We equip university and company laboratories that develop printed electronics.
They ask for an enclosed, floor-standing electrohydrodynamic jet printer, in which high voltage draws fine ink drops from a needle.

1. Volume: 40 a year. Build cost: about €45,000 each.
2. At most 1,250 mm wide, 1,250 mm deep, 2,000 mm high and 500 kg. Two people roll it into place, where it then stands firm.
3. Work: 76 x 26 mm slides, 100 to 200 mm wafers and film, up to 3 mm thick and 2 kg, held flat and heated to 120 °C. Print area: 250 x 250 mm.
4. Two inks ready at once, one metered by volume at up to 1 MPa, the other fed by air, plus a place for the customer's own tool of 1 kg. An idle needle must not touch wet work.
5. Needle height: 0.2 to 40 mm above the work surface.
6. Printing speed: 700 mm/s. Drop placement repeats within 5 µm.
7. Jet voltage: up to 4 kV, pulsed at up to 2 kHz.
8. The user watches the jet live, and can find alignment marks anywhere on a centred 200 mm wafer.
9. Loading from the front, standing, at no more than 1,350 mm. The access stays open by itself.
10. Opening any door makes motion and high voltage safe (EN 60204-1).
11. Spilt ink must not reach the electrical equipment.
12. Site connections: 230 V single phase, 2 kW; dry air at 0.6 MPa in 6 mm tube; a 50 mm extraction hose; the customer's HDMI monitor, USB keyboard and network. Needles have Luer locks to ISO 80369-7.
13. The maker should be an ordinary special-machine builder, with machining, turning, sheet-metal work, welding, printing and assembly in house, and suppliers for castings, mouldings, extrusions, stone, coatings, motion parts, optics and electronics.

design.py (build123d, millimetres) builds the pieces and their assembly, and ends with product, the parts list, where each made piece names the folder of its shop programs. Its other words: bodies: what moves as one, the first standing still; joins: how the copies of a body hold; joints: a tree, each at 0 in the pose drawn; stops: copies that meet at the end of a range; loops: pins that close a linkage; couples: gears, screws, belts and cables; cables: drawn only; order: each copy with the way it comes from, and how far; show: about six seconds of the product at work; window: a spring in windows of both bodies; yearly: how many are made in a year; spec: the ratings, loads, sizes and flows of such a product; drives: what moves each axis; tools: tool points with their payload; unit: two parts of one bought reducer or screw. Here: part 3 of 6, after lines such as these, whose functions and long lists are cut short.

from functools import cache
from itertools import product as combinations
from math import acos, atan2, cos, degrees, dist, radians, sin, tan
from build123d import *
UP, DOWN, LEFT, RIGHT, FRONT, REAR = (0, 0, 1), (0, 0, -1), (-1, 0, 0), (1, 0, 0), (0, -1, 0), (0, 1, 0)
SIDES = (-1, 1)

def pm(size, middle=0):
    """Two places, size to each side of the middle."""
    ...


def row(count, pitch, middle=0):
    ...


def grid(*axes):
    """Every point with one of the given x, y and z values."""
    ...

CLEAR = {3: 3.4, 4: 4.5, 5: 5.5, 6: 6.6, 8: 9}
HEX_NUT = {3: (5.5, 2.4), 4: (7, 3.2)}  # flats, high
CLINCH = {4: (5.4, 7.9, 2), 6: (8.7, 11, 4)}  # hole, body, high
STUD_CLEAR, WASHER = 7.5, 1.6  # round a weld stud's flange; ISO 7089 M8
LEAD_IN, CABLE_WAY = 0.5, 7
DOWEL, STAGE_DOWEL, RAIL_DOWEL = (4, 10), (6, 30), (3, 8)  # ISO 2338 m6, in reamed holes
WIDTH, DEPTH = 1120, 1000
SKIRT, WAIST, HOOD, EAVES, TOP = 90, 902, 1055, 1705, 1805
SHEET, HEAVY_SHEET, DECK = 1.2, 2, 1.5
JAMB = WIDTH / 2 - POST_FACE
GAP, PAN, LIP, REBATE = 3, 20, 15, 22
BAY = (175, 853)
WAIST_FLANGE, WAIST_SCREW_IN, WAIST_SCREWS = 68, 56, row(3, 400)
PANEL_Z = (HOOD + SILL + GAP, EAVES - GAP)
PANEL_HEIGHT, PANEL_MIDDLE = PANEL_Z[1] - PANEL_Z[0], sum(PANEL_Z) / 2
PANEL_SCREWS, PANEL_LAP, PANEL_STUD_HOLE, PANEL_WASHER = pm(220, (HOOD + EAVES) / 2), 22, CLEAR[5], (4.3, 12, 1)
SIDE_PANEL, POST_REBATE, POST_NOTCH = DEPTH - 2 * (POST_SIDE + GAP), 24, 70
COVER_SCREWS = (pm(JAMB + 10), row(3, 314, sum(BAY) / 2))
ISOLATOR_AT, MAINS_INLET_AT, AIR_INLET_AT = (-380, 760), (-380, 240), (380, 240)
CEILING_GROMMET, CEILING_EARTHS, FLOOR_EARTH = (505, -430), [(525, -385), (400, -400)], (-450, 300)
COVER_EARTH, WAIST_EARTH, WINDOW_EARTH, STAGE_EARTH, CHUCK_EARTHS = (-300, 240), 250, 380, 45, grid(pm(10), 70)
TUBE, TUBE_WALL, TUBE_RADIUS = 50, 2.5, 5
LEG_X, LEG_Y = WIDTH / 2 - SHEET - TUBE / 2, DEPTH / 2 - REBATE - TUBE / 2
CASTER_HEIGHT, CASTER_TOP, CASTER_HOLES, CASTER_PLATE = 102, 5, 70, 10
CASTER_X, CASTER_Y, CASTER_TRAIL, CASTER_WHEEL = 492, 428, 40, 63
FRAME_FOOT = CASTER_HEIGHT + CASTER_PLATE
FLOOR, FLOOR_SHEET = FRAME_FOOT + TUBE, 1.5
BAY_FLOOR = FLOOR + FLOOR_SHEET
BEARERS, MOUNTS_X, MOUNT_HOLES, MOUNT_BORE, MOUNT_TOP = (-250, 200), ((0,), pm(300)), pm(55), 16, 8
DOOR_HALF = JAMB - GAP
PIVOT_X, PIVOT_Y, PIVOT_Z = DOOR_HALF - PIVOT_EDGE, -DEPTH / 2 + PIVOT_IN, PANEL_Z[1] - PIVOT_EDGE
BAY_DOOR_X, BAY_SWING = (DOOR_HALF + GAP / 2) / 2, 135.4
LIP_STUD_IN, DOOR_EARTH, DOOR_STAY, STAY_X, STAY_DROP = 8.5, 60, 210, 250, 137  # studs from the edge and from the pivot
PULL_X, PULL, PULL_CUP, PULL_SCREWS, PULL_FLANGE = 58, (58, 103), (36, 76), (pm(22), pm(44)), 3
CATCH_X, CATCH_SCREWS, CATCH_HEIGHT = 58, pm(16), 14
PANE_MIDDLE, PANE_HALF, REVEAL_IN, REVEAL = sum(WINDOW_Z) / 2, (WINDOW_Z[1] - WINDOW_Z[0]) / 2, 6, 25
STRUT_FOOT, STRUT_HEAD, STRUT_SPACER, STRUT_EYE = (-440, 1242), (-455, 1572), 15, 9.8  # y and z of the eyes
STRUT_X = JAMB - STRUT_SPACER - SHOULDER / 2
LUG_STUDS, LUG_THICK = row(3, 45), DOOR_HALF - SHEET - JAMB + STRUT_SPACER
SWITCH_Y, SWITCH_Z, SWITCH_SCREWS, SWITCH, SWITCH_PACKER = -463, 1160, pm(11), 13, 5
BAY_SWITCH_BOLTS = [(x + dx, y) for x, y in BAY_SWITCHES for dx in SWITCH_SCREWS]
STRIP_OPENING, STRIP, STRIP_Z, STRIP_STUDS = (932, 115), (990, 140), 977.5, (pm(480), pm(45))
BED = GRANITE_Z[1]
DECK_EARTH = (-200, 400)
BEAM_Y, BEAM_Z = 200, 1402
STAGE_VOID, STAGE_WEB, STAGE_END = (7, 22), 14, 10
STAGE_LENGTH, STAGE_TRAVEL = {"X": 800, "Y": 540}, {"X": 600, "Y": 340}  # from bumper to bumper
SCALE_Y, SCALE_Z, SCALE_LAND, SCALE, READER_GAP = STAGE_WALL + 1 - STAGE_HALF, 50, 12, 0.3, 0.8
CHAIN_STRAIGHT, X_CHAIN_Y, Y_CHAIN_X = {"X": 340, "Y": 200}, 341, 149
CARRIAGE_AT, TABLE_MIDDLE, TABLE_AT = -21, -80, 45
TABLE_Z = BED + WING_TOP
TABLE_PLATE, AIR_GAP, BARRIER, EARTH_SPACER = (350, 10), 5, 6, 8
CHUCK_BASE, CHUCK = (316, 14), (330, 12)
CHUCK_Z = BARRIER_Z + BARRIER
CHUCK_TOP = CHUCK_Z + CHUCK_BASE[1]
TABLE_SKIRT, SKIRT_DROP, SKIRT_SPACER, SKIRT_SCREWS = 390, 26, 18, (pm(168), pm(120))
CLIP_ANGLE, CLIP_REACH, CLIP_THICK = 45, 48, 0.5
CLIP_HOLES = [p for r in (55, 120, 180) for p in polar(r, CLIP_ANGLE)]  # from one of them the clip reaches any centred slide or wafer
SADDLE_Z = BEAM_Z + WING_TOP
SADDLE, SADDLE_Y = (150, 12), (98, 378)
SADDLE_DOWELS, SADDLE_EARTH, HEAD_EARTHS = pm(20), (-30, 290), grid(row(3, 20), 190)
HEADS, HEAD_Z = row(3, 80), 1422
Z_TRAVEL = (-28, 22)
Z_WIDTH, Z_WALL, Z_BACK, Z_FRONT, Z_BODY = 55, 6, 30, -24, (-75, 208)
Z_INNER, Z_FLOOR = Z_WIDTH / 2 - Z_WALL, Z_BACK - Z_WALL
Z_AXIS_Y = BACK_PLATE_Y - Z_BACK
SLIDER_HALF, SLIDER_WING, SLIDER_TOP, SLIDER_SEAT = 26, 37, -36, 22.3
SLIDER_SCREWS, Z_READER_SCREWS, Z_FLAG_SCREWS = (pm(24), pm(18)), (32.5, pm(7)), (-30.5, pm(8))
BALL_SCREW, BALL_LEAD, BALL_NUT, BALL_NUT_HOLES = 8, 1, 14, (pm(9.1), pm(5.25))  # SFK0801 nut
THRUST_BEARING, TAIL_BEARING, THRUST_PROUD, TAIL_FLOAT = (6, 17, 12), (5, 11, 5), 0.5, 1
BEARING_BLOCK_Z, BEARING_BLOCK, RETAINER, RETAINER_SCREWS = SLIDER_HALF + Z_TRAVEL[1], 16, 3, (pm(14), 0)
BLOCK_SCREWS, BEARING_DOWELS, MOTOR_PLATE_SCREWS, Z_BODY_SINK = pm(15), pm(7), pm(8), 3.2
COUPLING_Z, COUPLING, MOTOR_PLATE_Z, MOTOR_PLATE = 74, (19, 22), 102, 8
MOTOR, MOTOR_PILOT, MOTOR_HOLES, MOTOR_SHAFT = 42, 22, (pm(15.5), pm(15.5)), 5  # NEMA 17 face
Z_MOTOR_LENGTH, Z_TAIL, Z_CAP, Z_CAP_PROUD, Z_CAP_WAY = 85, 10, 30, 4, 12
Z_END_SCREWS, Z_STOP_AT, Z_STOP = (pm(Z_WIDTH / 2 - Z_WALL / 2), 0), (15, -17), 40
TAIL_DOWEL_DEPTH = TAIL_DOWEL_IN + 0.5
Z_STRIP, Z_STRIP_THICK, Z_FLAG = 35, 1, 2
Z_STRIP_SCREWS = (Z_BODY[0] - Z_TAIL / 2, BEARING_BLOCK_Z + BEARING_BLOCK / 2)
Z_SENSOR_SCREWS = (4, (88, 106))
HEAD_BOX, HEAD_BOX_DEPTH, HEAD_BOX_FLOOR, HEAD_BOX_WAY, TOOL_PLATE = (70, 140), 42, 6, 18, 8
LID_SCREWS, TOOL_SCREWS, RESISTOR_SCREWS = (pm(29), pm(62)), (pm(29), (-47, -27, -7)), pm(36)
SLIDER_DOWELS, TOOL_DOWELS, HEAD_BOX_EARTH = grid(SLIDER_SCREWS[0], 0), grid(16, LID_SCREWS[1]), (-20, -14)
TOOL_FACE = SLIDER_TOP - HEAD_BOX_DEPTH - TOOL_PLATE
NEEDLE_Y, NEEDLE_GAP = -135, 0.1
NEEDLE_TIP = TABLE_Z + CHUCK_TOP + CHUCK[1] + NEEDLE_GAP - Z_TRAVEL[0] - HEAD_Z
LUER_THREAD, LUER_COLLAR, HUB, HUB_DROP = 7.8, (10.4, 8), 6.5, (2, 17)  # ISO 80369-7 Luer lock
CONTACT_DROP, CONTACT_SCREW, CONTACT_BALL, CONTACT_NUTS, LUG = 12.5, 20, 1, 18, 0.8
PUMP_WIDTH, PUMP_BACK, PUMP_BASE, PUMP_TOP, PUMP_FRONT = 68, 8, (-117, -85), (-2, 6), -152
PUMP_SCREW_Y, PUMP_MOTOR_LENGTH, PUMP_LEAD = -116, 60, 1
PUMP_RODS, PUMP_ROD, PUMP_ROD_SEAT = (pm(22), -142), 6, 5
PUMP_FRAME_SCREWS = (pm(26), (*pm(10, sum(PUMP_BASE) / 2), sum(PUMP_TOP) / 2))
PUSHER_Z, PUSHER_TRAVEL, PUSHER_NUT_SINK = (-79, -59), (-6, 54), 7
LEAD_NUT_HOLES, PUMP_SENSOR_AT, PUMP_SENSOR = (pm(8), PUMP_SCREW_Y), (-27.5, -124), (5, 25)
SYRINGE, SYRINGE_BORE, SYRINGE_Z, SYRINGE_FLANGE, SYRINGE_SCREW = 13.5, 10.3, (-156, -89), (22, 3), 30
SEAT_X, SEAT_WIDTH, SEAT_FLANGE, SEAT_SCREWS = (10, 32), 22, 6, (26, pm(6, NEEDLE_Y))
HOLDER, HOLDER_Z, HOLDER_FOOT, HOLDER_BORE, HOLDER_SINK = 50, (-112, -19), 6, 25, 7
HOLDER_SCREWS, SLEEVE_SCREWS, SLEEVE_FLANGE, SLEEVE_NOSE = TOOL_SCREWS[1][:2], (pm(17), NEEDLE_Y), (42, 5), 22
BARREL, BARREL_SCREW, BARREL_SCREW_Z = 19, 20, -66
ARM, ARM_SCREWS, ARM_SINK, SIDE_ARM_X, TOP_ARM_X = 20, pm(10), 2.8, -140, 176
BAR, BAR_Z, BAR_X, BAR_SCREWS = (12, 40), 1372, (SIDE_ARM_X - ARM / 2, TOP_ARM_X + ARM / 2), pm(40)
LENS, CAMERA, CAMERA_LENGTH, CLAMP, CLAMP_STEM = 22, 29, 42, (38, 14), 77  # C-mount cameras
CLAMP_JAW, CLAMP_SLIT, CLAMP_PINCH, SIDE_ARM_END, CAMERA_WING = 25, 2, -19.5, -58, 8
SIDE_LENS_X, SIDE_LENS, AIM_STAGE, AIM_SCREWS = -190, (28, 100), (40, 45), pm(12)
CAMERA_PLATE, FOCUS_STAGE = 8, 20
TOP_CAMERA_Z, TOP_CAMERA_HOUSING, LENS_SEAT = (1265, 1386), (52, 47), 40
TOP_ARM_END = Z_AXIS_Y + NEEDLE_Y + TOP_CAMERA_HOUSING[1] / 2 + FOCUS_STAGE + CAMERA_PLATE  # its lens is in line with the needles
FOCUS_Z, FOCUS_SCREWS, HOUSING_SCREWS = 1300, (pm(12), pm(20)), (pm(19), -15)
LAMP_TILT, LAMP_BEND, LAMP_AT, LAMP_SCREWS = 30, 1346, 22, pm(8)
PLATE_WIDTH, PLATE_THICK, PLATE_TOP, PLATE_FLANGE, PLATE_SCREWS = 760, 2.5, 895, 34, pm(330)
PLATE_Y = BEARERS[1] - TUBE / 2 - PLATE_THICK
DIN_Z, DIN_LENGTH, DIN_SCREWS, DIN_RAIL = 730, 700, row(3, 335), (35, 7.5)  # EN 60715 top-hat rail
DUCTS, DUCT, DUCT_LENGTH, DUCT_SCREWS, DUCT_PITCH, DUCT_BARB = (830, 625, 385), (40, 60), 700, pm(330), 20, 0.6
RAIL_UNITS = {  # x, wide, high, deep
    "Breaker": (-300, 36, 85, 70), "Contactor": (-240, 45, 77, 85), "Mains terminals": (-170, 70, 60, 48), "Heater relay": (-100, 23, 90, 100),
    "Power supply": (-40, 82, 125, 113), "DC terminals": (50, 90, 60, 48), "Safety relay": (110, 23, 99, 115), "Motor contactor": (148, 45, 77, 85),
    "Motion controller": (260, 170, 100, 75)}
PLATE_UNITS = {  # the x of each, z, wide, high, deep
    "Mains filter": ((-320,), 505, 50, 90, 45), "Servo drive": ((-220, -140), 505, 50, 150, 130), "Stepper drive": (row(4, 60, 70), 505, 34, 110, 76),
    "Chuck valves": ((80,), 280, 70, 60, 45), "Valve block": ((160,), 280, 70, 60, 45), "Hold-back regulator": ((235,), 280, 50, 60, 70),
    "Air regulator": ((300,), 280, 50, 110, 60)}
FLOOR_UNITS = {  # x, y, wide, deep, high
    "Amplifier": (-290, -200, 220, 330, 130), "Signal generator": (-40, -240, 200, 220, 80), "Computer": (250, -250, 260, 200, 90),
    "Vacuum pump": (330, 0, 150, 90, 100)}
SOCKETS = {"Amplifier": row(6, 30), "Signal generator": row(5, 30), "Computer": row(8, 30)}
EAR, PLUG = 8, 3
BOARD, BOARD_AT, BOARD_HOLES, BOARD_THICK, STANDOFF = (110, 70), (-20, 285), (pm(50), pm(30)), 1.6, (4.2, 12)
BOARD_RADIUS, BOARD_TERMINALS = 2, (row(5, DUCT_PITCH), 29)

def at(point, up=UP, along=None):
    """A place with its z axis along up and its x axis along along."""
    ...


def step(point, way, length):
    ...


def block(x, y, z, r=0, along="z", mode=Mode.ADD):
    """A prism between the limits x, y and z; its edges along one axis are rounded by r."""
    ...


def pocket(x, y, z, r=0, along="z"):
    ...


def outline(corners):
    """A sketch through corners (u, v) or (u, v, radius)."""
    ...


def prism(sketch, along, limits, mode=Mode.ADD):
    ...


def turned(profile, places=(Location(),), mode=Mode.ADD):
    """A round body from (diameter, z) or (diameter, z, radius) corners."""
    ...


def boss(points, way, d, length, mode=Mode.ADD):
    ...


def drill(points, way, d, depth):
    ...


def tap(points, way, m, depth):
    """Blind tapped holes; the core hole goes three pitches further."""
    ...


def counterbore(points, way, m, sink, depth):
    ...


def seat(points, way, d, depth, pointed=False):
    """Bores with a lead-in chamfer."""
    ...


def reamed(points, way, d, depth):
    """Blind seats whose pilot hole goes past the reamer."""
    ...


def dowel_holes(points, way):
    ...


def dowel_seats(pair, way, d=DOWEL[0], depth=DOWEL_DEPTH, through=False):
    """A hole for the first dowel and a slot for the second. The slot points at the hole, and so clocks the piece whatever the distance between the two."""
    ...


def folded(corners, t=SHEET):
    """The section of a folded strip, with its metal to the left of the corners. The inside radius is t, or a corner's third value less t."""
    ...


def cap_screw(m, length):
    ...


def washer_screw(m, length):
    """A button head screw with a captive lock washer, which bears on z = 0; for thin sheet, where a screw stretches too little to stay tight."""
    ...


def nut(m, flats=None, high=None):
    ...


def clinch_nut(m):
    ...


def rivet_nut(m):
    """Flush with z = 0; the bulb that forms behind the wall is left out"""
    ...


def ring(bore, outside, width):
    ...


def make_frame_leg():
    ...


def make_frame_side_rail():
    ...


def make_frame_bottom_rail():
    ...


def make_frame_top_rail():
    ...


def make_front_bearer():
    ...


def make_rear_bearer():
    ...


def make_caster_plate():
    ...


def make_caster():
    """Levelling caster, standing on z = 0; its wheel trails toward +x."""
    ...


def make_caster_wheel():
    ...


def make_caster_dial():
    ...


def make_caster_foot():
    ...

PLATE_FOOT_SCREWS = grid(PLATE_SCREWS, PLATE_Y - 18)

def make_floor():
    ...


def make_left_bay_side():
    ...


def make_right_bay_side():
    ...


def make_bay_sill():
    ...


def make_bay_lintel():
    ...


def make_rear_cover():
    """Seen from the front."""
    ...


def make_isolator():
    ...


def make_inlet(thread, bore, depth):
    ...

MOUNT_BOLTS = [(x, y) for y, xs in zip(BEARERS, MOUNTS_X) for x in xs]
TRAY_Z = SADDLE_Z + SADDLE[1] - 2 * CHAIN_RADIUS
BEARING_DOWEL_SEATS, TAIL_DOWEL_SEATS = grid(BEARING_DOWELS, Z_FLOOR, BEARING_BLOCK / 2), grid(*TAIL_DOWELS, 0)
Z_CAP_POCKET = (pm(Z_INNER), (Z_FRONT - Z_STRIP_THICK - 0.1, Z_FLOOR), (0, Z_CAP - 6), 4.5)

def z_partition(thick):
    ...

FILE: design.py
@cache
def make_bearing_block():
    with BuildPart() as p:
        z_partition(BEARING_BLOCK)
        drill([(0, 0, 0)], UP, 14, BEARING_BLOCK)
        seat([(0, 0, BEARING_BLOCK)], DOWN, THRUST_BEARING[1], THRUST_BEARING[2] - THRUST_PROUD)
        tap(grid(*RETAINER_SCREWS, BEARING_BLOCK), DOWN, 3, 8)
        tap(grid(BLOCK_SCREWS, Z_FLOOR, BEARING_BLOCK / 2), FRONT, 3, 9)
        dowel_seats(BEARING_DOWEL_SEATS, FRONT)
        tap([(0, Z_FRONT, BEARING_BLOCK / 2)], REAR, 3, 7)
    return p.part


@cache
def make_retainer():
    with BuildPart() as p:
        block(pm(19), pm(12), (0, RETAINER), 4)
        drill([(0, 0, 0)], UP, 14, RETAINER)
        drill(grid(*RETAINER_SCREWS, 0), UP, CLEAR[3], RETAINER)
    return p.part


@cache
def make_motor_plate():
    with BuildPart() as p:
        z_partition(MOTOR_PLATE)
        seat([(0, 0, MOTOR_PLATE)], DOWN, MOTOR_PILOT + 0.1, MOTOR_PLATE)
        drill(grid(*MOTOR_HOLES, 0), UP, CLEAR[3], MOTOR_PLATE)
        tap(grid(MOTOR_PLATE_SCREWS, Z_FLOOR, MOTOR_PLATE / 2), FRONT, 3, 9)
    return p.part


@cache
def make_z_tail():
    """Its bearing floats. Like the bearing block it stands on two dowels in the body, which bring both seats into line."""
    with BuildPart() as p:
        block(pm(Z_WIDTH / 2), (Z_FRONT, Z_BACK), (-Z_TAIL, 0))
        drill([(0, 0, 0)], DOWN, 9.2, Z_TAIL)
        seat([(0, 0, 0)], DOWN, TAIL_BEARING[1], TAIL_BEARING[2] + TAIL_FLOAT)  # H7
        drill(grid(*Z_END_SCREWS, 0), DOWN, CLEAR[3], Z_TAIL)
        dowel_seats(TAIL_DOWEL_SEATS, DOWN, RAIL_DOWEL[0], TAIL_DOWEL_DEPTH)
        drill([(*Z_STOP_AT, 0)], DOWN, 4, Z_TAIL)
        tap([(0, Z_FRONT, -Z_TAIL / 2)], REAR, 3, 7)
    return p.part


@cache
def make_z_cap():
    with BuildPart() as p:
        block(pm(Z_WIDTH / 2), (Z_FRONT - Z_CAP_PROUD, Z_BACK), (0, Z_CAP), 1)
        pocket(*Z_CAP_POCKET)
        drill(grid(*Z_END_SCREWS, 0), UP, CLEAR[3], Z_CAP)
        drill([(0, Z_BACK, Z_CAP_WAY)], FRONT, CABLE_WAY, Z_WALL)
    return p.part


@cache
def make_z_strip():
    with BuildPart() as p:
        block(pm(Z_STRIP / 2), (-Z_STRIP_THICK, 0), (Z_BODY[0] - Z_TAIL, Z_BODY[1] + 3))
        drill(grid(0, 0, Z_STRIP_SCREWS), FRONT, CLEAR[3], Z_STRIP_THICK)
    return p.part


@cache
def make_stepper(length):
    """Its face is z = 0 and its shaft points down."""
    with BuildPart() as p:
        block(pm(MOTOR / 2), pm(MOTOR / 2), (0, length))
        chamfer(p.edges().filter_by(Axis.Z), 3)
        boss([(0, 0, 0)], DOWN, MOTOR_PILOT, 2)
        drill([(0, 0, -2)], UP, BALL_SCREW + 0.1, 8)
        drill([(0, 0, 6)], UP, 22.4, 30)
        drill(grid(*MOTOR_HOLES, 0), UP, 3, 5)
    return p.part


@cache
def make_rotor(shaft, length):
    with BuildPart() as p:
        turned([(0, -length), (shaft, -length), (shaft, -2.5), (BALL_SCREW, -2.4), (BALL_SCREW, 6.1), (22, 6.1), (22, 35.9), (0, 35.9)])
    return p.part


@cache
def make_coupling():
    with BuildPart() as p:
        turned([(MOTOR_SHAFT, 0), (COUPLING[0], 0), (COUPLING[0], 7), (15, 7), (15, COUPLING[1] - 7), (COUPLING[0], COUPLING[1] - 7),
                (COUPLING[0], COUPLING[1]), (MOTOR_SHAFT, COUPLING[1])])
    return p.part


@cache
def make_z_read_head():
    with BuildPart() as p:
        block((Z_WIDTH / 2 + SCALE + READER_GAP, SLIDER_WING), (Z_FRONT - 1, -6), pm(11))
        drill(grid(Z_READER_SCREWS[0], Z_FRONT - 1, Z_READER_SCREWS[1]), REAR, 3, 6)
    return p.part


@cache
def make_z_flag():
    tip = Z_SENSOR_SCREWS[1][0] + 11 - Z_TRAVEL[1]
    with BuildPart() as p:
        prism(outline([(SLIDER_TOP, -14, 2), (-6, -14, 2), (-6, tip, 2), (-20, tip, 2), (-20, 30), (SLIDER_TOP, 14)]), "x", (-Z_FLAG, 0))
        drill(grid(0, *Z_FLAG_SCREWS), LEFT, CLEAR[3], Z_FLAG)
    return p.part


@cache
def make_z_sensor():
    y, (low, high), slot = *Z_SENSOR_SCREWS, Z_WIDTH / 2 - SLIDER_WING - Z_FLAG / 2
    with BuildPart() as p:
        block((-4, 0), pm(5, y), (low - 5, high + 18), 2, "x")
        block((-15, 0), (-14, y + 5), pm(3, (low + high) / 2))
        pocket(pm(2.5, slot), (-14, -4), (low, high))
        drill(grid(0, *Z_SENSOR_SCREWS), LEFT, CLEAR[3], 4)
    return p.part


# Heads

HEAD_BOX_POCKET = (pm(HEAD_BOX[0] / 2 - 4), (-HEAD_BOX_DEPTH, -HEAD_BOX_FLOOR), pm(HEAD_BOX[1] / 2 - 15), 7)
HEAD_DOWEL_SEATS, TOOL_DOWEL_SEATS = [(x, 0, z) for x, z in SLIDER_DOWELS], [(x, TOOL_PLATE, z) for x, z in TOOL_DOWELS]


@cache
def make_head_box():
    """From the slider's face; it encloses the series resistor."""
    wide, high = HEAD_BOX
    with BuildPart() as p:
        block(pm(wide / 2), (-HEAD_BOX_DEPTH, 0), pm(high / 2), 2, "y")
        pocket(*HEAD_BOX_POCKET, "y")
        drill(grid(SLIDER_SCREWS[0], 0, SLIDER_SCREWS[1]), FRONT, CLEAR[4], HEAD_BOX_FLOOR)
        drill(grid(0, 0, RESISTOR_SCREWS), FRONT, 3, HEAD_BOX_FLOOR)
        tap(grid(LID_SCREWS[0], -HEAD_BOX_DEPTH, LID_SCREWS[1]), REAR, 4, 11)
        tap([(*HEAD_BOX_EARTH, high / 2)], DOWN, 4, 7)
        dowel_seats(HEAD_DOWEL_SEATS, FRONT, depth=HEAD_BOX_FLOOR, through=True)
        dowel_holes([(x, -HEAD_BOX_DEPTH, z) for x, z in TOOL_DOWELS], REAR)
        for s in SIDES:
            drill([(0, -HEAD_BOX_WAY, s * high / 2)], (0, 0, -s), CABLE_WAY, 15)
    return p.part


@cache
def make_tool_plate():
    with BuildPart() as p:
        block(pm(HEAD_BOX[0] / 2), (0, TOOL_PLATE), pm(HEAD_BOX[1] / 2), 2, "y")
        counterbore(grid(LID_SCREWS[0], 0, LID_SCREWS[1]), REAR, 4, 4.4, TOOL_PLATE)
        drill(grid(TOOL_SCREWS[0], 0, TOOL_SCREWS[1]), REAR, 4, TOOL_PLATE)
        dowel_seats(TOOL_DOWEL_SEATS, FRONT)
    return p.part


@cache
def make_resistor():
    with BuildPart() as p:
        block(pm(9), (-20, 0), pm(RESISTOR_SCREWS[1] - 6), 3)
        block(pm(6), (-2, 0), pm(RESISTOR_SCREWS[1] + 5), 2, "y")
        drill(grid(0, 0, RESISTOR_SCREWS), FRONT, CLEAR[3], 2)
    return p.part


PUMP_FACE = TOOL_FACE - PUMP_BACK
PUMP_MOUNTS = (TOOL_SCREWS[0], TOOL_SCREWS[1][::2])
PUMP_MOTOR_SCREWS = [(x, PUMP_SCREW_Y + y) for x, y in grid(*MOTOR_HOLES)]


@cache
def make_pump_back():
    with BuildPart() as p:
        block(pm(PUMP_WIDTH / 2), (PUMP_FACE, TOOL_FACE), (PUMP_BASE[0], PUMP_TOP[1] + 2))
        counterbore(grid(PUMP_FRAME_SCREWS[0], TOOL_FACE, PUMP_FRAME_SCREWS[1]), FRONT, 3, 3.4, PUMP_BACK)
        drill(grid(PUMP_MOUNTS[0], TOOL_FACE, PUMP_MOUNTS[1]), FRONT, CLEAR[4], PUMP_BACK)
    return p.part


def pump_ledge(limits):
    block(pm(PUMP_WIDTH / 2), (PUMP_FRONT, PUMP_FACE), limits, 1.5)
    tap([(x, PUMP_FACE, z) for x, z in grid(*PUMP_FRAME_SCREWS) if limits[0] < z < limits[1]], FRONT, 3, 13)


@cache
def make_pump_top():
    with BuildPart() as p:
        pump_ledge(PUMP_TOP)
        seat([(0, PUMP_SCREW_Y, PUMP_TOP[1])], DOWN, MOTOR_PILOT + 0.1, PUMP_TOP[1] - PUMP_TOP[0])
        drill([(x, y, PUMP_TOP[0]) for x, y in PUMP_MOTOR_SCREWS], UP, CLEAR[3], PUMP_TOP[1] - PUMP_TOP[0])
        reamed(grid(*PUMP_RODS, PUMP_TOP[0]), UP, PUMP_ROD + 0.05, PUMP_ROD_SEAT)
        drill([(*PUMP_SENSOR_AT, PUMP_TOP[0])], UP, PUMP_SENSOR[0], PUMP_TOP[1] - PUMP_TOP[0])  # M5 x 0.5
    return p.part


SYRINGE_SLOT = (pm(SYRINGE / 2 + 0.1), (PUMP_FRONT - SYRINGE, NEEDLE_Y + SYRINGE / 2 + 0.1), PUMP_BASE, SYRINGE / 2)


@cache
def make_pump_base():
    """Of plastic, since the ink is live. The syringe goes in from the front, drops into the recess with its flange, and is clamped by a thumb screw."""
    low, high = PUMP_BASE
    with BuildPart() as p:
        pump_ledge(PUMP_BASE)
        seat([(0, NEEDLE_Y, high)], DOWN, SYRINGE_FLANGE[0] + 0.5, high - SYRINGE_Z[1] + SYRINGE_FLANGE[1])
        pocket(*SYRINGE_SLOT)
        drill([(-PUMP_WIDTH / 2, NEEDLE_Y, (low + high) / 2)], RIGHT, 4, PUMP_WIDTH / 2)
        drill([(-PUMP_WIDTH / 2, NEEDLE_Y, (low + high) / 2)], RIGHT, CLEAR[4], 15)
        tap(grid(*SEAT_SCREWS, low), UP, 3, 12)
        reamed(grid(*PUMP_RODS, high), DOWN, PUMP_ROD + 0.05, PUMP_ROD_SEAT)
    return p.part


@cache
def make_pusher():
    low, high = PUSHER_Z
    with BuildPart() as p:
        block(pm(PUMP_WIDTH / 2 - 1), (PUMP_FRONT + 3, PUMP_FACE - 5), PUSHER_Z, 3)
        tap([(*PUMP_SENSOR_AT, high)], DOWN, 3, 10)
        drill(grid(*PUMP_RODS, low), UP, PUMP_ROD + 0.1, high - low)
        drill([(0, PUMP_SCREW_Y, low)], UP, 10.4, high - low)
        drill([(0, PUMP_SCREW_Y, high)], DOWN, 23, PUSHER_NUT_SINK)
        drill(grid(*LEAD_NUT_HOLES, low), UP, 3, high - low - PUSHER_NUT_SINK)
        drill([(0, NEEDLE_Y, low)], UP, 10.2, 8)
        drill([(0, PUMP_FRONT + 3, low + 4)], REAR, 3, NEEDLE_Y - PUMP_FRONT - 3)
    return p.part


@cache
def make_lead_nut():
    with BuildPart() as p:
        turned([(8.1, -11.5), (10.2, -11.5), (10.2, 0), (22, 0), (22, 3.5), (8.1, 3.5)])
        drill(grid(LEAD_NUT_HOLES[0], 0, 0), UP, CLEAR[3], 3.5)
    return p.part


@cache
def make_pump_sensor():
    with BuildPart() as p:
        boss([(0, 0, 0)], UP, *PUMP_SENSOR)
    return p.part


def seat_outline():
    """In z and x."""
    top, low, (near, far) = PUMP_BASE[0], SYRINGE_Z[0] - HUB_DROP[1], SEAT_X
    return outline([(top, near), (top, far), (top - SEAT_FLANGE, far), (top - SEAT_FLANGE, CONTACT_NUTS, 4.5), (low, CONTACT_NUTS), (low, near)])


@cache
def make_nozzle_seat():
    """An insulating arm that holds the spring contact beside the needle's hub; it stays on when syringe or needle are changed."""
    with BuildPart() as p:
        prism(seat_outline(), "y", pm(SEAT_WIDTH / 2, NEEDLE_Y))
        drill(grid(*SEAT_SCREWS, PUMP_BASE[0]), DOWN, CLEAR[3], SEAT_FLANGE)
        drill([(0, NEEDLE_Y, SYRINGE_Z[0] - CONTACT_DROP)], RIGHT, 3, CONTACT_NUTS)
    return p.part


@cache
def make_contact_screw():
    """From the tip of its sprung ball, which the hub presses in by 0.3."""
    with BuildPart() as p:
        turned([(0, 0), (1.6, 0, 0.7), (1.6, CONTACT_BALL), (3, CONTACT_BALL), (3, CONTACT_BALL + CONTACT_SCREW), (0, CONTACT_BALL + CONTACT_SCREW)])
    return p.part


def luer(z):
    """The 6% Luer cone of ISO 80369-7, which hangs from z: where the hub begins, and its tip."""
    return [(4.45, z - HUB_DROP[0]), (4, z - HUB_DROP[0] - 7.5)]


def luer_lock(z, bore):
    """Collar and cone, from outside in."""
    (outside, long), cone = LUER_COLLAR, luer(z)
    return [(outside, z), (outside, z - long), (LUER_THREAD, z - long), (LUER_THREAD, z), (cone[0][0], z), *cone, (bore, cone[1][1]), (bore, z + 1)]


@cache
def make_syringe():
    (low, high), (flange, thick) = SYRINGE_Z, SYRINGE_FLANGE
    with BuildPart() as p:
        turned([(SYRINGE_BORE, high), (flange, high), (flange, high - thick), (SYRINGE, high - thick), (SYRINGE, low), *luer_lock(low, 1), (SYRINGE_BORE, low + 1)])
    return p.part


@cache
def make_plunger():
    low, end, piston = PUSHER_Z[0], SYRINGE_Z[0] + 1.5 - PUSHER_TRAVEL[0], SYRINGE_BORE - 0.05
    with BuildPart() as p:
        turned([(0, end), (piston, end), (piston, end + 5), (7, end + 5), (7, low), (10, low), (10, low + 8), (0, low + 8)])
    return p.part


@cache
def make_needle(z):
    """A steel hub, screwed into the Luer lock that hangs from z; its pointed end pushes the contact's ball aside."""
    top, low = (z - drop for drop in HUB_DROP)
    with BuildPart() as p:
        turned([*luer(z), (4, low + 4), (0.2, low + 2), (0.2, NEEDLE_TIP), (0.7, NEEDLE_TIP), (0.7, low), (HUB - 2, low), (HUB, low + 2), (HUB, z - LUER_COLLAR[1]),
                (LUER_THREAD, z - LUER_COLLAR[1]), (LUER_THREAD, top)])
    return p.part


HOLDER_BACK, HOLDER_FOOT_Z = NEEDLE_Y + HOLDER / 2, (HOLDER_SCREWS[0] - 9, HOLDER_Z[1])
HOLDER_FOOT_STEPS = [((s * 12, s * PUMP_WIDTH / 2), (HOLDER_BACK, TOOL_FACE - HOLDER_FOOT), HOLDER_FOOT_Z) for s in SIDES]


@cache
def make_holder_foot():
    with BuildPart() as p:
        block(pm(PUMP_WIDTH / 2), (HOLDER_BACK, TOOL_FACE), HOLDER_FOOT_Z)
        for cut in HOLDER_FOOT_STEPS:
            pocket(*cut)
        drill(grid(TOOL_SCREWS[0], TOOL_FACE, HOLDER_SCREWS), FRONT, CLEAR[4], HOLDER_FOOT)
        counterbore(grid(0, TOOL_FACE, HOLDER_SCREWS), FRONT, 4, HOLDER_SINK, TOOL_FACE - HOLDER_BACK)
    return p.part


@cache
def make_holder():
    """Of plastic, since the live contact screw lies just under it."""
    with BuildPart() as p:
        block(pm(HOLDER / 2), pm(HOLDER / 2), HOLDER_Z, 2, "y")
        seat([(0, 0, HOLDER_Z[0])], UP, HOLDER_BORE, HOLDER_Z[1] - HOLDER_Z[0])
        tap(grid(SLEEVE_SCREWS[0], 0, HOLDER_Z[0]), UP, 3, 9)
        drill([(0, 0, BARREL_SCREW_Z)], RIGHT, 4, HOLDER)
        tap(grid(0, HOLDER / 2, HOLDER_SCREWS), FRONT, 4, 9.2)
    return p.part


@cache
def make_sleeve():
    """The barrel drops in from above with its needle on; the nose carries the spring contact."""
    (low, high), (flange, thick), outside = HOLDER_Z, SLEEVE_FLANGE, HOLDER_BORE - 0.2
    way, tip = LUER_COLLAR[0] + 0.6, low - HUB_DROP[1]
    with BuildPart() as p:
        turned([(way, tip), (SLEEVE_NOSE - 2, tip), (SLEEVE_NOSE, tip + 1), (SLEEVE_NOSE, low - thick), (flange, low - thick), (flange, low), (outside, low),
                (outside, high - LEAD_IN), (outside - 2 * LEAD_IN, high), (BARREL + 0.2, high), (BARREL + 0.2, low - 0.5), (way, low - 0.5)])
        drill(grid(SLEEVE_SCREWS[0], 0, low), DOWN, CLEAR[3], thick)
        drill([(0, 0, low - CONTACT_DROP)], REAR, 3, flange)
        drill([(0, 0, BARREL_SCREW_Z)], RIGHT, CLEAR[5], flange)
    return p.part


@cache
def make_barrel():
    low, high = HOLDER_Z
    with BuildPart() as p:
        turned([(16, high + 2), (24, high + 2), (24, high), (BARREL, high), (BARREL, low + 5), *luer_lock(low, 1.5), (16, low + 6)])
    return p.part


@cache
def make_air_adapter():
    top = HOLDER_Z[1] + 2
    with BuildPart() as p:
        turned([(2.5, top - 10), (16, top - 10), (16, top), (24, top), (24, top + 6, 2), (9, top + 6), (9, top + 14), (4, top + 14), (4, top + 4),
                (2.5, top + 4)])
    return p.part


# Cameras and lamp

ARM_BOLTS = grid((SIDE_ARM_X, TOP_ARM_X), ARM_SCREWS)


@cache
def make_camera_bar():
    with BuildPart() as p:
        block(BAR_X, (0, BAR[0]), pm(BAR[1] / 2))
        counterbore([(x, BAR[0], z) for x, z in grid(BAR_SCREWS, 0) + ARM_BOLTS], FRONT, 5, 5.4, BAR[0])
        drill(grid(HEADS[0], 0, LAMP_SCREWS), REAR, 4, BAR[0])
    return p.part


def camera_arm(end):
    length = SADDLE_Y[0] - end
    block(pm(ARM / 2), (-length, 0), pm(BAR[1] / 2))
    tap(grid(0, 0, ARM_SCREWS), FRONT, 5, 12)
    tap(grid(0, -length, ARM_SCREWS), REAR, 5, 16)


@cache
def make_side_camera_arm():
    with BuildPart() as p:
        camera_arm(SIDE_ARM_END)
    return p.part


@cache
def make_top_camera_arm():
    with BuildPart() as p:
        camera_arm(TOP_ARM_END)
    return p.part


@cache
def make_camera_wing():
    with BuildPart() as p:
        block((SIDE_LENS_X - AIM_STAGE[0] / 2 - SIDE_ARM_X, ARM / 2), (-CAMERA_WING, 0), pm(BAR[1] / 2), 3, "y")
        counterbore(grid(0, -CAMERA_WING, ARM_SCREWS), REAR, 5, ARM_SINK, CAMERA_WING)
        counterbore(grid(SIDE_LENS_X - SIDE_ARM_X, -CAMERA_WING, AIM_SCREWS), REAR, 4, 4.4, CAMERA_WING)
    return p.part


@cache
def make_aiming_stage():
    """Three stacked dovetail slides, from the wing's rear face along z, each with a knob; y is up."""
    half, long = AIM_STAGE[0] / 2, AIM_STAGE[1]
    with BuildPart() as p:
        block(pm(half), pm(half), (0, long))
        turned([(0, 0), (5, 0), (5, 6), (12, 6), (12, 18, 2), (0, 18)],
               [at(step((0, 0, z), way, half), way) for z, way in zip(row(3, long / 3, long / 2), (RIGHT, REAR, RIGHT))])
        drill(grid(0, AIM_SCREWS, 0), UP, 4, 10)
        drill(grid(0, AIM_SCREWS, long), DOWN, 4, 10)
    return p.part


def clamp_outline():
    half, end = CLAMP[0] / 2, CLAMP_STEM + AIM_STAGE[0] / 2
    side = [(half, -CLAMP_JAW, 3), (half, half, 1), (half - 7, half, 4.5), (half - 7, end, 2)]
    return outline(side + [(-x, y, r) for x, y, r in side[::-1]])


@cache
def make_lens_clamp():
    """A slit collar round z, in which the side lens is turned to one needle or the other."""
    half, thick = CLAMP[0] / 2, CLAMP[1]
    with BuildPart() as p:
        prism(clamp_outline(), "z", pm(thick / 2))
        drill([(0, 0, -thick / 2)], UP, SIDE_LENS[0] + 0.05, thick)
        pocket(pm(CLAMP_SLIT / 2), (-CLAMP_JAW, 0), pm(thick / 2))
        drill([(-half, CLAMP_PINCH, 0)], RIGHT, CLEAR[4], half)
        drill([(half, CLAMP_PINCH, 0)], LEFT, 4, half)
        drill(grid(0, pm(AIM_SCREWS[1], CLAMP_STEM), -thick / 2), UP, CLEAR[4], thick)
    return p.part


@cache
def make_top_lens():
    """A tube lens; its C-mount shoulder is z = 0."""
    with BuildPart() as p:
        turned([(0, -78), (17, -78), (17, -80), (LENS, -80), (LENS, -8), (28, -8), (28, 0), (25.4, 0), (25.4, 4), (0, 4)])
    return p.part

@cache
def make_side_lens():
    """Likewise, with a focusing ring and a prism head that looks along x."""
    d, long = SIDE_LENS
    with BuildPart() as p:
        turned([(0, -long), (LENS, -long), (LENS, -70), (d + 4, -70), (d + 4, -50), (d, -50), (d, 0), (25.4, 0), (25.4, 4), (0, 4)])
        block(pm(13), pm(13), pm(13, -long), 2)
        drill([(13, 0, -long)], LEFT, 17, 2)
    return p.part


@cache
def make_camera():
    with BuildPart() as p:
        block(pm(CAMERA / 2), pm(CAMERA / 2), (0, CAMERA_LENGTH), 2)
        drill([(0, 0, 0)], UP, 25.4, 6)
        block(pm(6), pm(4), (CAMERA_LENGTH, CAMERA_LENGTH + 8), 1)
    return p.part


@cache
def make_camera_plate():
    """From the end of its arm."""
    with BuildPart() as p:
        block(pm(22), (-CAMERA_PLATE, 0), (FOCUS_Z - 30 - BAR_Z, BAR[1] / 2), 3, "y")
        counterbore(grid(0, -CAMERA_PLATE, ARM_SCREWS), REAR, 5, ARM_SINK, CAMERA_PLATE)
        drill([(x, 0, FOCUS_Z + z - BAR_Z) for x, z in grid(*FOCUS_SCREWS)], FRONT, CLEAR[4], CAMERA_PLATE)
    return p.part


@cache
def make_focus_stage():
    """A dovetail slide with its focus and lock knobs on the left."""
    with BuildPart() as p:
        block(pm(25), (-FOCUS_STAGE, 0), pm(30))
        for s in SIDES:
            pocket(pm(1, s * 25), pm(0.5, -FOCUS_STAGE / 2), pm(30))
        turned([(0, 0), (6, 0), (6, 14), (14, 14), (14, 28, 2), (0, 28)], [at((-23, -FOCUS_STAGE / 2, z), LEFT) for z in pm(14)])
        drill(grid(FOCUS_SCREWS[0], 0, FOCUS_SCREWS[1]), FRONT, 4, 9)
        drill(grid(HOUSING_SCREWS[0], -FOCUS_STAGE, HOUSING_SCREWS[1]), REAR, 4, 9)
    return p.part


TOP_LENS_Y = -TOP_CAMERA_HOUSING[1] / 2
CAMERA_POCKET = (pm(TOP_CAMERA_HOUSING[0] / 2 - 5), (5 - TOP_CAMERA_HOUSING[1], 0), (TOP_CAMERA_Z[0] + LENS_SEAT - 8 - FOCUS_Z, TOP_CAMERA_Z[1] + 10 - FOCUS_Z),
                 6.5)


@cache
def make_camera_housing():
    """From the focus stage's face. The lens stands on its shoulder in the floor, locked by a set screw."""
    (wide, deep), (low, high) = TOP_CAMERA_HOUSING, (z - FOCUS_Z for z in TOP_CAMERA_Z)
    with BuildPart() as p:
        block(pm(wide / 2), (-deep, 0), (low, high), 3, "y")
        pocket(*CAMERA_POCKET, "y")
        seat([(0, TOP_LENS_Y, low)], UP, LENS + 0.1, LENS_SEAT - 8)
        counterbore(grid(HOUSING_SCREWS[0], -deep, HOUSING_SCREWS[1]), REAR, 4, 4.5, deep)
        drill([(0, -deep, HOUSING_SCREWS[1])], REAR, 4, deep / 2)
    return p.part


@cache
def make_lamp_bracket():
    """From its bend on the camera bar's rear face; the lower leg leans back so that the lamp looks down at the needle."""
    lean, reach = radians(LAMP_TILT), LAMP_AT + 10
    with BuildPart() as p:
        prism(folded([(0, BAR_Z + BAR[1] / 2 - 4 - LAMP_BEND), (0, 0), (reach * sin(lean), -reach * cos(lean))], HEAVY_SHEET), "x", pm(16))
        drill(grid(0, 0, pm(LAMP_SCREWS[1], BAR_Z - LAMP_BEND)), REAR, CLEAR[4], HEAVY_SHEET)
        drill([(0, LAMP_AT * sin(lean), -LAMP_AT * cos(lean))], (0, cos(lean), sin(lean)), CLEAR[4], HEAVY_SHEET)
    return p.part


@cache
def make_lamp():
    with BuildPart() as p:
        turned([(0, 0), (18, 0), (18, 24), (24, 30), (24, 44), (21, 44), (21, 42), (0, 42)])
        drill([(0, 0, 0)], UP, 4, 8)
    return p.part


# Electrical and air equipment

def plate_screws(name):
    xs, z, _, high, _ = PLATE_UNITS[name]
    return grid(xs, pm(high / 2 + EAR, z))


UNIT_SCREWS = [s for name in PLATE_UNITS for s in plate_screws(name)]
PLATE_NUTS = UNIT_SCREWS + grid(DIN_SCREWS, DIN_Z) + grid(DUCT_SCREWS, DUCTS)
BOARD_SCREWS = grid(pm(BOARD_HOLES[0][1], BOARD_AT[0]), pm(BOARD_HOLES[1][1], BOARD_AT[1]))


@cache
def make_equipment_plate():
    """From its front face, on the bay's floor."""
    with BuildPart() as p:
        prism(folded([(PLATE_THICK - PLATE_FLANGE, 0), (PLATE_THICK, 0), (PLATE_THICK, PLATE_TOP - BAY_FLOOR)], PLATE_THICK), "x", pm(PLATE_WIDTH / 2))
        drill([(x, y - PLATE_Y, 0) for x, y in PLATE_FOOT_SCREWS], UP, CLEAR[6], PLATE_THICK)
        drill(grid(PLATE_SCREWS, 0, WAIST - TUBE / 2 - BAY_FLOOR), REAR, CLEAR[6], PLATE_THICK)
        drill([(x, 0, z - BAY_FLOOR) for x, z in PLATE_NUTS], REAR, CLINCH[4][0], PLATE_THICK)
        drill([(x, 0, z - BAY_FLOOR) for x, z in BOARD_SCREWS], REAR, STANDOFF[0], PLATE_THICK)
    return p.part


@cache
def make_din_rail():
    half, high = DIN_RAIL[0] / 2, DIN_RAIL[1]
    with BuildPart() as p:
        prism(folded([(-half, high - 1), (-12.5, high - 1, 1.2), (-12.5, 0, 1.2), (12.5, 0, 1.2), (12.5, high - 1, 1.2), (half, high - 1)], 1), "x",
              pm(DIN_LENGTH / 2))
        drill(grid(DIN_SCREWS, 0, 0), UP, CLEAR[4], 1)
    return p.part


@cache
def make_duct():
    wide, high = DUCT
    with BuildPart() as p:
        block(pm(DUCT_LENGTH / 2), pm(wide / 2), (0, high))
        pocket(pm(DUCT_LENGTH / 2), pm(wide / 2 - 1.5), (2, high))
        with Locations((0, 0, high / 2 + 8)), GridLocations(DUCT_PITCH, 0, DUCT_LENGTH // DUCT_PITCH, 1):
            Box(12, wide, high, mode=Mode.SUBTRACT)
        for s in SIDES:
            pocket(pm(DUCT_LENGTH / 2), pm(DUCT_BARB, s * wide / 2), (high - 5, high - 3))
        drill(grid(DUCT_SCREWS, 0, 0), UP, CLEAR[4], 2)
    return p.part


@cache
def make_duct_lid():
    wide = DUCT[0] / 2
    with BuildPart() as p:
        block(pm(DUCT_LENGTH / 2), pm(wide + 1.5), (-5, 1.5))
        prism(outline([(-wide, 0), (-wide, -3), (DUCT_BARB - wide, -3), (-wide, -5), (wide, -5), (wide - DUCT_BARB, -3), (wide, -3), (wide, 0)]), "x",
              pm(DUCT_LENGTH / 2), Mode.SUBTRACT)
    return p.part


@cache
def make_rail_unit(name):
    """A case that clips round the rail's lips, with a row of screw terminals above and below."""
    _, wide, high, deep = RAIL_UNITS[name]
    half, face = DIN_RAIL[0] / 2, DIN_RAIL[1]
    with BuildPart() as p:
        block(pm(wide / 2), pm(high / 2), (4, 0.7 * deep))
        block(pm(wide / 2), pm(0.3 * high), (0.7 * deep, deep), 1.5)
        pocket(pm(wide / 2), pm(half), (face - 1, face))
        pocket(pm(wide / 2), pm(half - 2), (0, face))
        drill(grid(row(int(wide / 11), 10), pm(0.4 * high), 0.7 * deep), DOWN, 5, 4)
        for x in row(7, 8) if name == "Power supply" else ():
            pocket(pm(2.5, x), pm(high / 2), (40, 0.7 * deep - 6))  # air rises through it
    return p.part


@cache
def make_plate_unit(name):
    """A case with a mounting ear and a plug above and below."""
    _, _, wide, high, deep = PLATE_UNITS[name]
    with BuildPart() as p:
        block(pm(wide / 2), pm(high / 2), (0, deep), 2)
        block(pm(wide / 2 - 3), pm(high / 2 + 2 * EAR), (0, 2), 3)
        drill(grid(0, pm(high / 2 + EAR), 0), UP, CLEAR[4], 2)
        if name == "Air regulator":
            boss([(0, high / 4, deep)], UP, 42, 18)  # gauge
        else:
            pocket(pm(wide / 2 - 8), (high / 8, 3 * high / 8), (deep - 1, deep), 1)
        block(pm(wide / 2 - 5), pm(high / 2 + PLUG), (10, 36), 2, "y")
        if "drive" in name:
            with Locations((wide / 2, 0, deep / 2)), GridLocations(0, 10, 1, high // 10 - 2):
                Box(12, 5, deep - 16, mode=Mode.SUBTRACT)
    return p.part


@cache
def make_floor_unit(name):
    """A case with a mounting ear on each side, controls in front and sockets behind."""
    _, _, wide, deep, high = FLOOR_UNITS[name]
    with BuildPart() as p:
        block(pm(wide / 2 + 2 * EAR), pm(deep / 2 - 10), (0, 2), 4)
        drill(grid(pm(wide / 2 + EAR), 0, 0), UP, CLEAR[4], 2)
        if name == "Vacuum pump":
            boss([(-wide / 2, 0, high / 2 - 10)], RIGHT, deep - 12, wide - 50)
            block((wide / 2 - 50, wide / 2), pm(deep / 2), (2, high), 6)
        else:
            block(pm(wide / 2), pm(deep / 2), (0, high), 4, "y")
            pocket((20 - wide / 2, 0), pm(1, -deep / 2), (high / 2 - 15, high - 15))
            boss(grid((wide / 6, wide / 3), -deep / 2, high / 2), FRONT, 22, 12)
            boss(grid(SOCKETS[name], deep / 2, high / 2), REAR, 14, 10)
    return p.part


@cache
def make_output_board():
    with BuildPart() as p:
        block(pm(BOARD[0] / 2), pm(BOARD[1] / 2), (0, BOARD_THICK), BOARD_RADIUS)
        drill(grid(*BOARD_HOLES, 0), UP, 3.2, BOARD_THICK)
    return p.part


# Places of the sub-assemblies

def on(points, level, up=UP):
    """Places at (x, y) points on one level."""
    return [at((x, y, level), up) for x, y in points]


def facing(points, y, up=FRONT):
    """Places at (x, z) points in one upright plane."""
    return [at((x, y, z), up) for x, z in points]


def within(frames, places):
    return [frame * place for frame in frames for place in places]


def round_cabinet(z, sides):
    """Places on the front and rear, or on the left and right, with y pointing inward."""
    return [at((-WIDTH / 2, 0, z), UP, FRONT), at((WIDTH / 2, 0, z), UP, REAR)] if sides else [at((0, -DEPTH / 2, z)), at((0, DEPTH / 2, z), UP, LEFT)]


CASTERS = [at((x, y, 0), UP, way) for (x, y), way in zip(grid(pm(CASTER_X), pm(CASTER_Y)), (FRONT, FRONT, RIGHT, FRONT))]
MOUNTS = [Pos(x, y, WAIST) for x, y in MOUNT_BOLTS]
BAY_DOORS = [at((s * BAY_DOOR_X, -DEPTH / 2, sum(BAY) / 2), REAR, (s, 0, 0)) for s in SIDES]
PULLS = facing(grid(pm(PULL_X), sum(BAY) / 2), -DEPTH / 2)
CATCHES = on(grid(pm(CATCH_X), -LEG_Y), WAIST - TUBE)
WINDOW = at((0, -DEPTH / 2, PANEL_MIDDLE), REAR, LEFT)
GLAZING = WINDOW * Pos(0, PANE_MIDDLE - PANEL_MIDDLE, SHEET)
PIVOTS = [((x, PIVOT_Y, z), way, SHEET) for x in pm(PIVOT_X) for z, way in zip(BAY, (UP, DOWN))] + [((s * JAMB, PIVOT_Y, PIVOT_Z), (-s, 0, 0), HEAVY_SHEET)
    for s in SIDES]
STRUTS = [at((x, *STRUT_FOOT), (0, STRUT_HEAD[0] - STRUT_FOOT[0], STRUT_HEAD[1] - STRUT_FOOT[1])) for x in pm(STRUT_X)]
STRIP_FACE, COVER_FACE = SHEET - DEPTH / 2, DEPTH / 2 + SHEET
PANEL = at((0, STRIP_FACE, STRIP_Z), FRONT)
PLATE = at((0, PLATE_Y, 0), FRONT)
STAGES = {"X": Pos(0, BEAM_Y, BEAM_Z), "Y": at((0, TABLE_MIDDLE, BED), UP, REAR)}
CARRIAGES = [STAGES["X"] * Pos(CARRIAGE_AT, 0, 0), STAGES["Y"] * Pos(TABLE_AT - TABLE_MIDDLE, 0, 0)]
TABLE = Pos(0, TABLE_AT, TABLE_Z)
CROSS = Pos(CARRIAGE_AT, 0, 0)
SLIDES = [CROSS * Pos(x, Z_AXIS_Y, HEAD_Z) for x in HEADS]
PUMP, AIR_HEAD = SLIDES[:2]
SIDE_LENS_Z = BAR_Z - CLAMP_STEM
SIGHT = atan2(HEAD_Z + NEEDLE_TIP + Z_TRAVEL[0] - SIDE_LENS_Z, HEADS[0] - SIDE_LENS_X)  # on the pump's needle, 137 away; the other is 207 away
AIMING = CROSS * at((SIDE_LENS_X, SIDE_ARM_END, BAR_Z), REAR, LEFT)
LENS_CLAMP = CROSS * at((SIDE_LENS_X, SIDE_ARM_END + AIM_STAGE[1] + CLAMP[1] / 2, SIDE_LENS_Z), FRONT)
HOUSING = CROSS * Pos(TOP_ARM_X, TOP_ARM_END - CAMERA_PLATE - FOCUS_STAGE, FOCUS_Z)
LENSES = [CROSS * at((SIDE_LENS_X, Z_AXIS_Y + NEEDLE_Y + SIDE_LENS[1], SIDE_LENS_Z), REAR, (cos(SIGHT), 0, sin(SIGHT))),
          HOUSING * Pos(0, TOP_LENS_Y, TOP_CAMERA_Z[0] + LENS_SEAT - FOCUS_Z)]
LAMP_BRACKET = CROSS * Pos(HEADS[0], SADDLE_Y[0] + BAR[0], LAMP_BEND)
LAMP = LAMP_BRACKET * Rot(LAMP_TILT, 0, 0) * at((0, 0, -LAMP_AT), FRONT)
LAMP_BOLTS = [*within([LAMP_BRACKET], facing(grid(0, pm(LAMP_SCREWS[1], BAR_Z - LAMP_BEND)), HEAVY_SHEET, REAR)), LAMP * at((0, 0, -HEAVY_SHEET), DOWN)]
CLIP = TABLE * Pos(*CLIP_HOLES[-1], CHUCK_TOP + CHUCK[1]) * Rot(0, 0, CLIP_ANGLE + 90)
STAY_STUDS, DOOR_STUDS = ([at((s * (PIVOT_X - u), PAN - DEPTH / 2, BAY[1] - GAP - LIP_STUD_IN), REAR, DOWN) for s in SIDES] for u in (DOOR_STAY, DOOR_EARTH))
STAY_ANCHORS = [at((x, -LEG_Y, WAIST - TUBE), DOWN, REAR) for x in pm(STAY_X)]
EARTH_STUDS = [  # on masked spots of floor, ceiling (two), rear cover, waist, window door and bay doors
    at((*FLOOR_EARTH, BAY_FLOOR), UP, FRONT), *[at((*p, EAVES), DOWN, way) for p, way in zip(CEILING_EARTHS, (FRONT, RIGHT))],
    at((COVER_EARTH[0], DEPTH / 2, COVER_EARTH[1]), FRONT, UP), at((-WAIST_EARTH, DEPTH / 2 - WAIST_SCREW_IN, WAIST + SHEET), UP, FRONT),
    at((WINDOW_EARTH, PAN - DEPTH / 2, PANEL_Z[1] - LIP_STUD_IN), REAR, LEFT), *DOOR_STUDS]
DECK_LUG = at((*DECK_EARTH, HOOD - DECK), DOWN, FRONT)  # under the deck, which the coats of waist and hood insulate
CHUCK_LUGS = [TABLE * at((*p, CHUCK_Z - EARTH_SPACER), DOWN, REAR) for p in CHUCK_EARTHS]  # its earth, and the amplifier's return
SADDLE_LUGS = [CROSS * at((*p, SADDLE_Z + SADDLE[1]), UP, FRONT if p in HEAD_EARTHS else RIGHT) for p in (SADDLE_EARTH, *HEAD_EARTHS)]
HEAD_LUGS = [f * Pos(0, SLIDER_TOP, 0) * at((*HEAD_BOX_EARTH, HEAD_BOX[1] / 2), UP, FRONT) for f in SLIDES]
EARTH_SCREWS = [  # both stages, which the granite insulates, and all that rides on ball guides
    *[STAGES[a] * at((s * (STAGE_LENGTH[a] / 2 + STAGE_END), 0, STAGE_EARTH), (s, 0, 0), DOWN) for a, s in zip("XY", SIDES)],
    *CHUCK_LUGS, *SADDLE_LUGS, *HEAD_LUGS]
CONTACT_TIPS = [  # of the spring contacts that carry the high voltage to the needles' hubs; two nuts clamp a lug on each
    PUMP * at((HUB / 2, NEEDLE_Y, SYRINGE_Z[0] - CONTACT_DROP), RIGHT, REAR), AIR_HEAD * at((0, NEEDLE_Y + HUB / 2, HOLDER_Z[0] - CONTACT_DROP), REAR, RIGHT)]
CONTACTS = [p * Pos(0, 0, CONTACT_NUTS - HUB / 2 + HEX_NUT[3][1]) for p in CONTACT_TIPS]
CASTER_BOLTS = within(CASTERS, on(grid(pm(CASTER_HOLES / 2), pm(CASTER_HOLES / 2)), CASTER_HEIGHT - CASTER_TOP, DOWN))
WAIST_BOLTS, BEARER_BOLTS = grid(WAIST_SCREWS, pm(DEPTH / 2 - WAIST_SCREW_IN)), grid(PLATE_SCREWS, WAIST - TUBE / 2)
PANEL_BOLTS = facing(grid(COVER_SCREWS[0], PANEL_SCREWS), DEPTH / 2, REAR)
PANEL_STUDS = [at((s * (WIDTH / 2 - PAN), y, z), (-s, 0, 0)) for s in SIDES for y, z in grid(pm(SIDE_PANEL / 2 - LIP_STUD_IN), PANEL_SCREWS)]
SWITCH_BOLTS = [at((JAMB, SWITCH_Y, SWITCH_Z + z), LEFT) for z in SWITCH_SCREWS]
LUG_BOLTS = [at((s * DOOR_HALF, PIVOT_Y, STRUT_HEAD[1] + z), (-s, 0, 0)) for s in SIDES for z in LUG_STUDS]
CHAIN_ENDS = {"X": [Pos(0, X_CHAIN_Y, TRAY_Z), Pos(CARRIAGE_AT, X_CHAIN_Y, SADDLE_Z + SADDLE[1])],
              "Y": [at((Y_CHAIN_X, TABLE_MIDDLE, BED), UP, REAR), at((Y_CHAIN_X, TABLE_AT, TABLE_Z), DOWN, REAR)]}
SKIRT_TOP = TABLE_PLATE[1] + SKIRT_SPACER + SHEET

if __name__ == "__main__":
    assembly = Compound(children=[
        # Frame and casters
        *[at((x, y, (FRAME_FOOT + WAIST) / 2), RIGHT, UP) * make_frame_leg() for x, y in grid(pm(LEG_X), pm(LEG_Y))],  # Frame leg
        *[at((x, 0, z), UP, REAR) * make_frame_side_rail() for z in (FRAME_FOOT + TUBE / 2, WAIST - TUBE / 2) for x in pm(LEG_X)],  # Frame side rail
        *[Pos(0, y, FRAME_FOOT + TUBE / 2) * make_frame_bottom_rail() for y in pm(LEG_Y)],  # Frame bottom rail
        *[at((0, s * LEG_Y, WAIST - TUBE / 2), UP, (-s, 0, 0)) * make_frame_top_rail() for s in SIDES],  # Frame top rail
        Pos(0, BEARERS[0], WAIST - TUBE / 2) * make_front_bearer(),  # Front bearer-1
        Pos(0, BEARERS[1], WAIST - TUBE / 2) * make_rear_bearer(),  # Rear bearer-1
        *[p * make_caster_plate() for p in on(grid(pm(CASTER_X), pm(CASTER_Y)), CASTER_HEIGHT)],  # Caster plate
        *[p * make_caster() for p in CASTERS],  # Caster
        *[p * at((CASTER_TRAIL, 0, CASTER_WHEEL / 2), REAR) * make_caster_wheel() for p in CASTERS],  # Caster wheel
        *[p * make_caster_dial() for p in CASTERS],  # Caster dial
        *[p * Pos(-18, 0, 0) * make_caster_foot() for p in CASTERS],  # Caster foot
        *[p * ring(8.4, 16, WASHER) for p in CASTER_BOLTS],  # Caster washer
        *[p * Pos(0, 0, WASHER) * cap_screw(8, 16) for p in CASTER_BOLTS],  # Caster screw
        *[p * rivet_nut(6) for p in on(WAIST_BOLTS, WAIST) + within(MOUNTS, on(grid(MOUNT_HOLES, 0), 0)) + facing(BEARER_BOLTS, PLATE_Y + PLATE_THICK)],  # Frame nut
        *[p * rivet_nut(4) for p in within(CATCHES, on(grid(CATCH_SCREWS, -12), 0, DOWN)) + STAY_ANCHORS + on(BAY_SWITCH_BOLTS, WAIST - TUBE, DOWN)],  # Small frame nut
        # Bay
        Pos(0, 0, FLOOR) * make_floor(),  # Floor-1
        Pos(-WIDTH / 2, 0, SKIRT) * make_left_bay_side(),  # Left bay side-1
        at((WIDTH / 2, 0, SKIRT), UP, LEFT) * make_right_bay_side(),  # Right bay side-1
        *[p * make_bay_sill() for p in round_cabinet(SKIRT, False)],  # Bay sill
        *[p * make_bay_lintel() for p in round_cabinet(BAY[1], False)],  # Bay lintel
        at((0, COVER_FACE, sum(BAY) / 2), FRONT) * make_rear_cover(),  # Rear cover-1
        *[p * clinch_nut(4) for p in facing(grid(*COVER_SCREWS), DEPTH / 2 - SHEET)],  # Cover nut
        *[p * washer_screw(4, 6) for p in facing(grid(*COVER_SCREWS), COVER_FACE, REAR)],  # Cover screw
        *[p * make_isolator() for p in facing([ISOLATOR_AT], COVER_FACE, REAR)],  # Isolator
        *[p * nut(22, 27, 4) for p in facing([ISOLATOR_AT], DEPTH / 2)],  # Isolator nut
        *[p * make_inlet(20, 16, 16) for p in facing([MAINS_INLET_AT], COVER_FACE, REAR)],  # Mains inlet
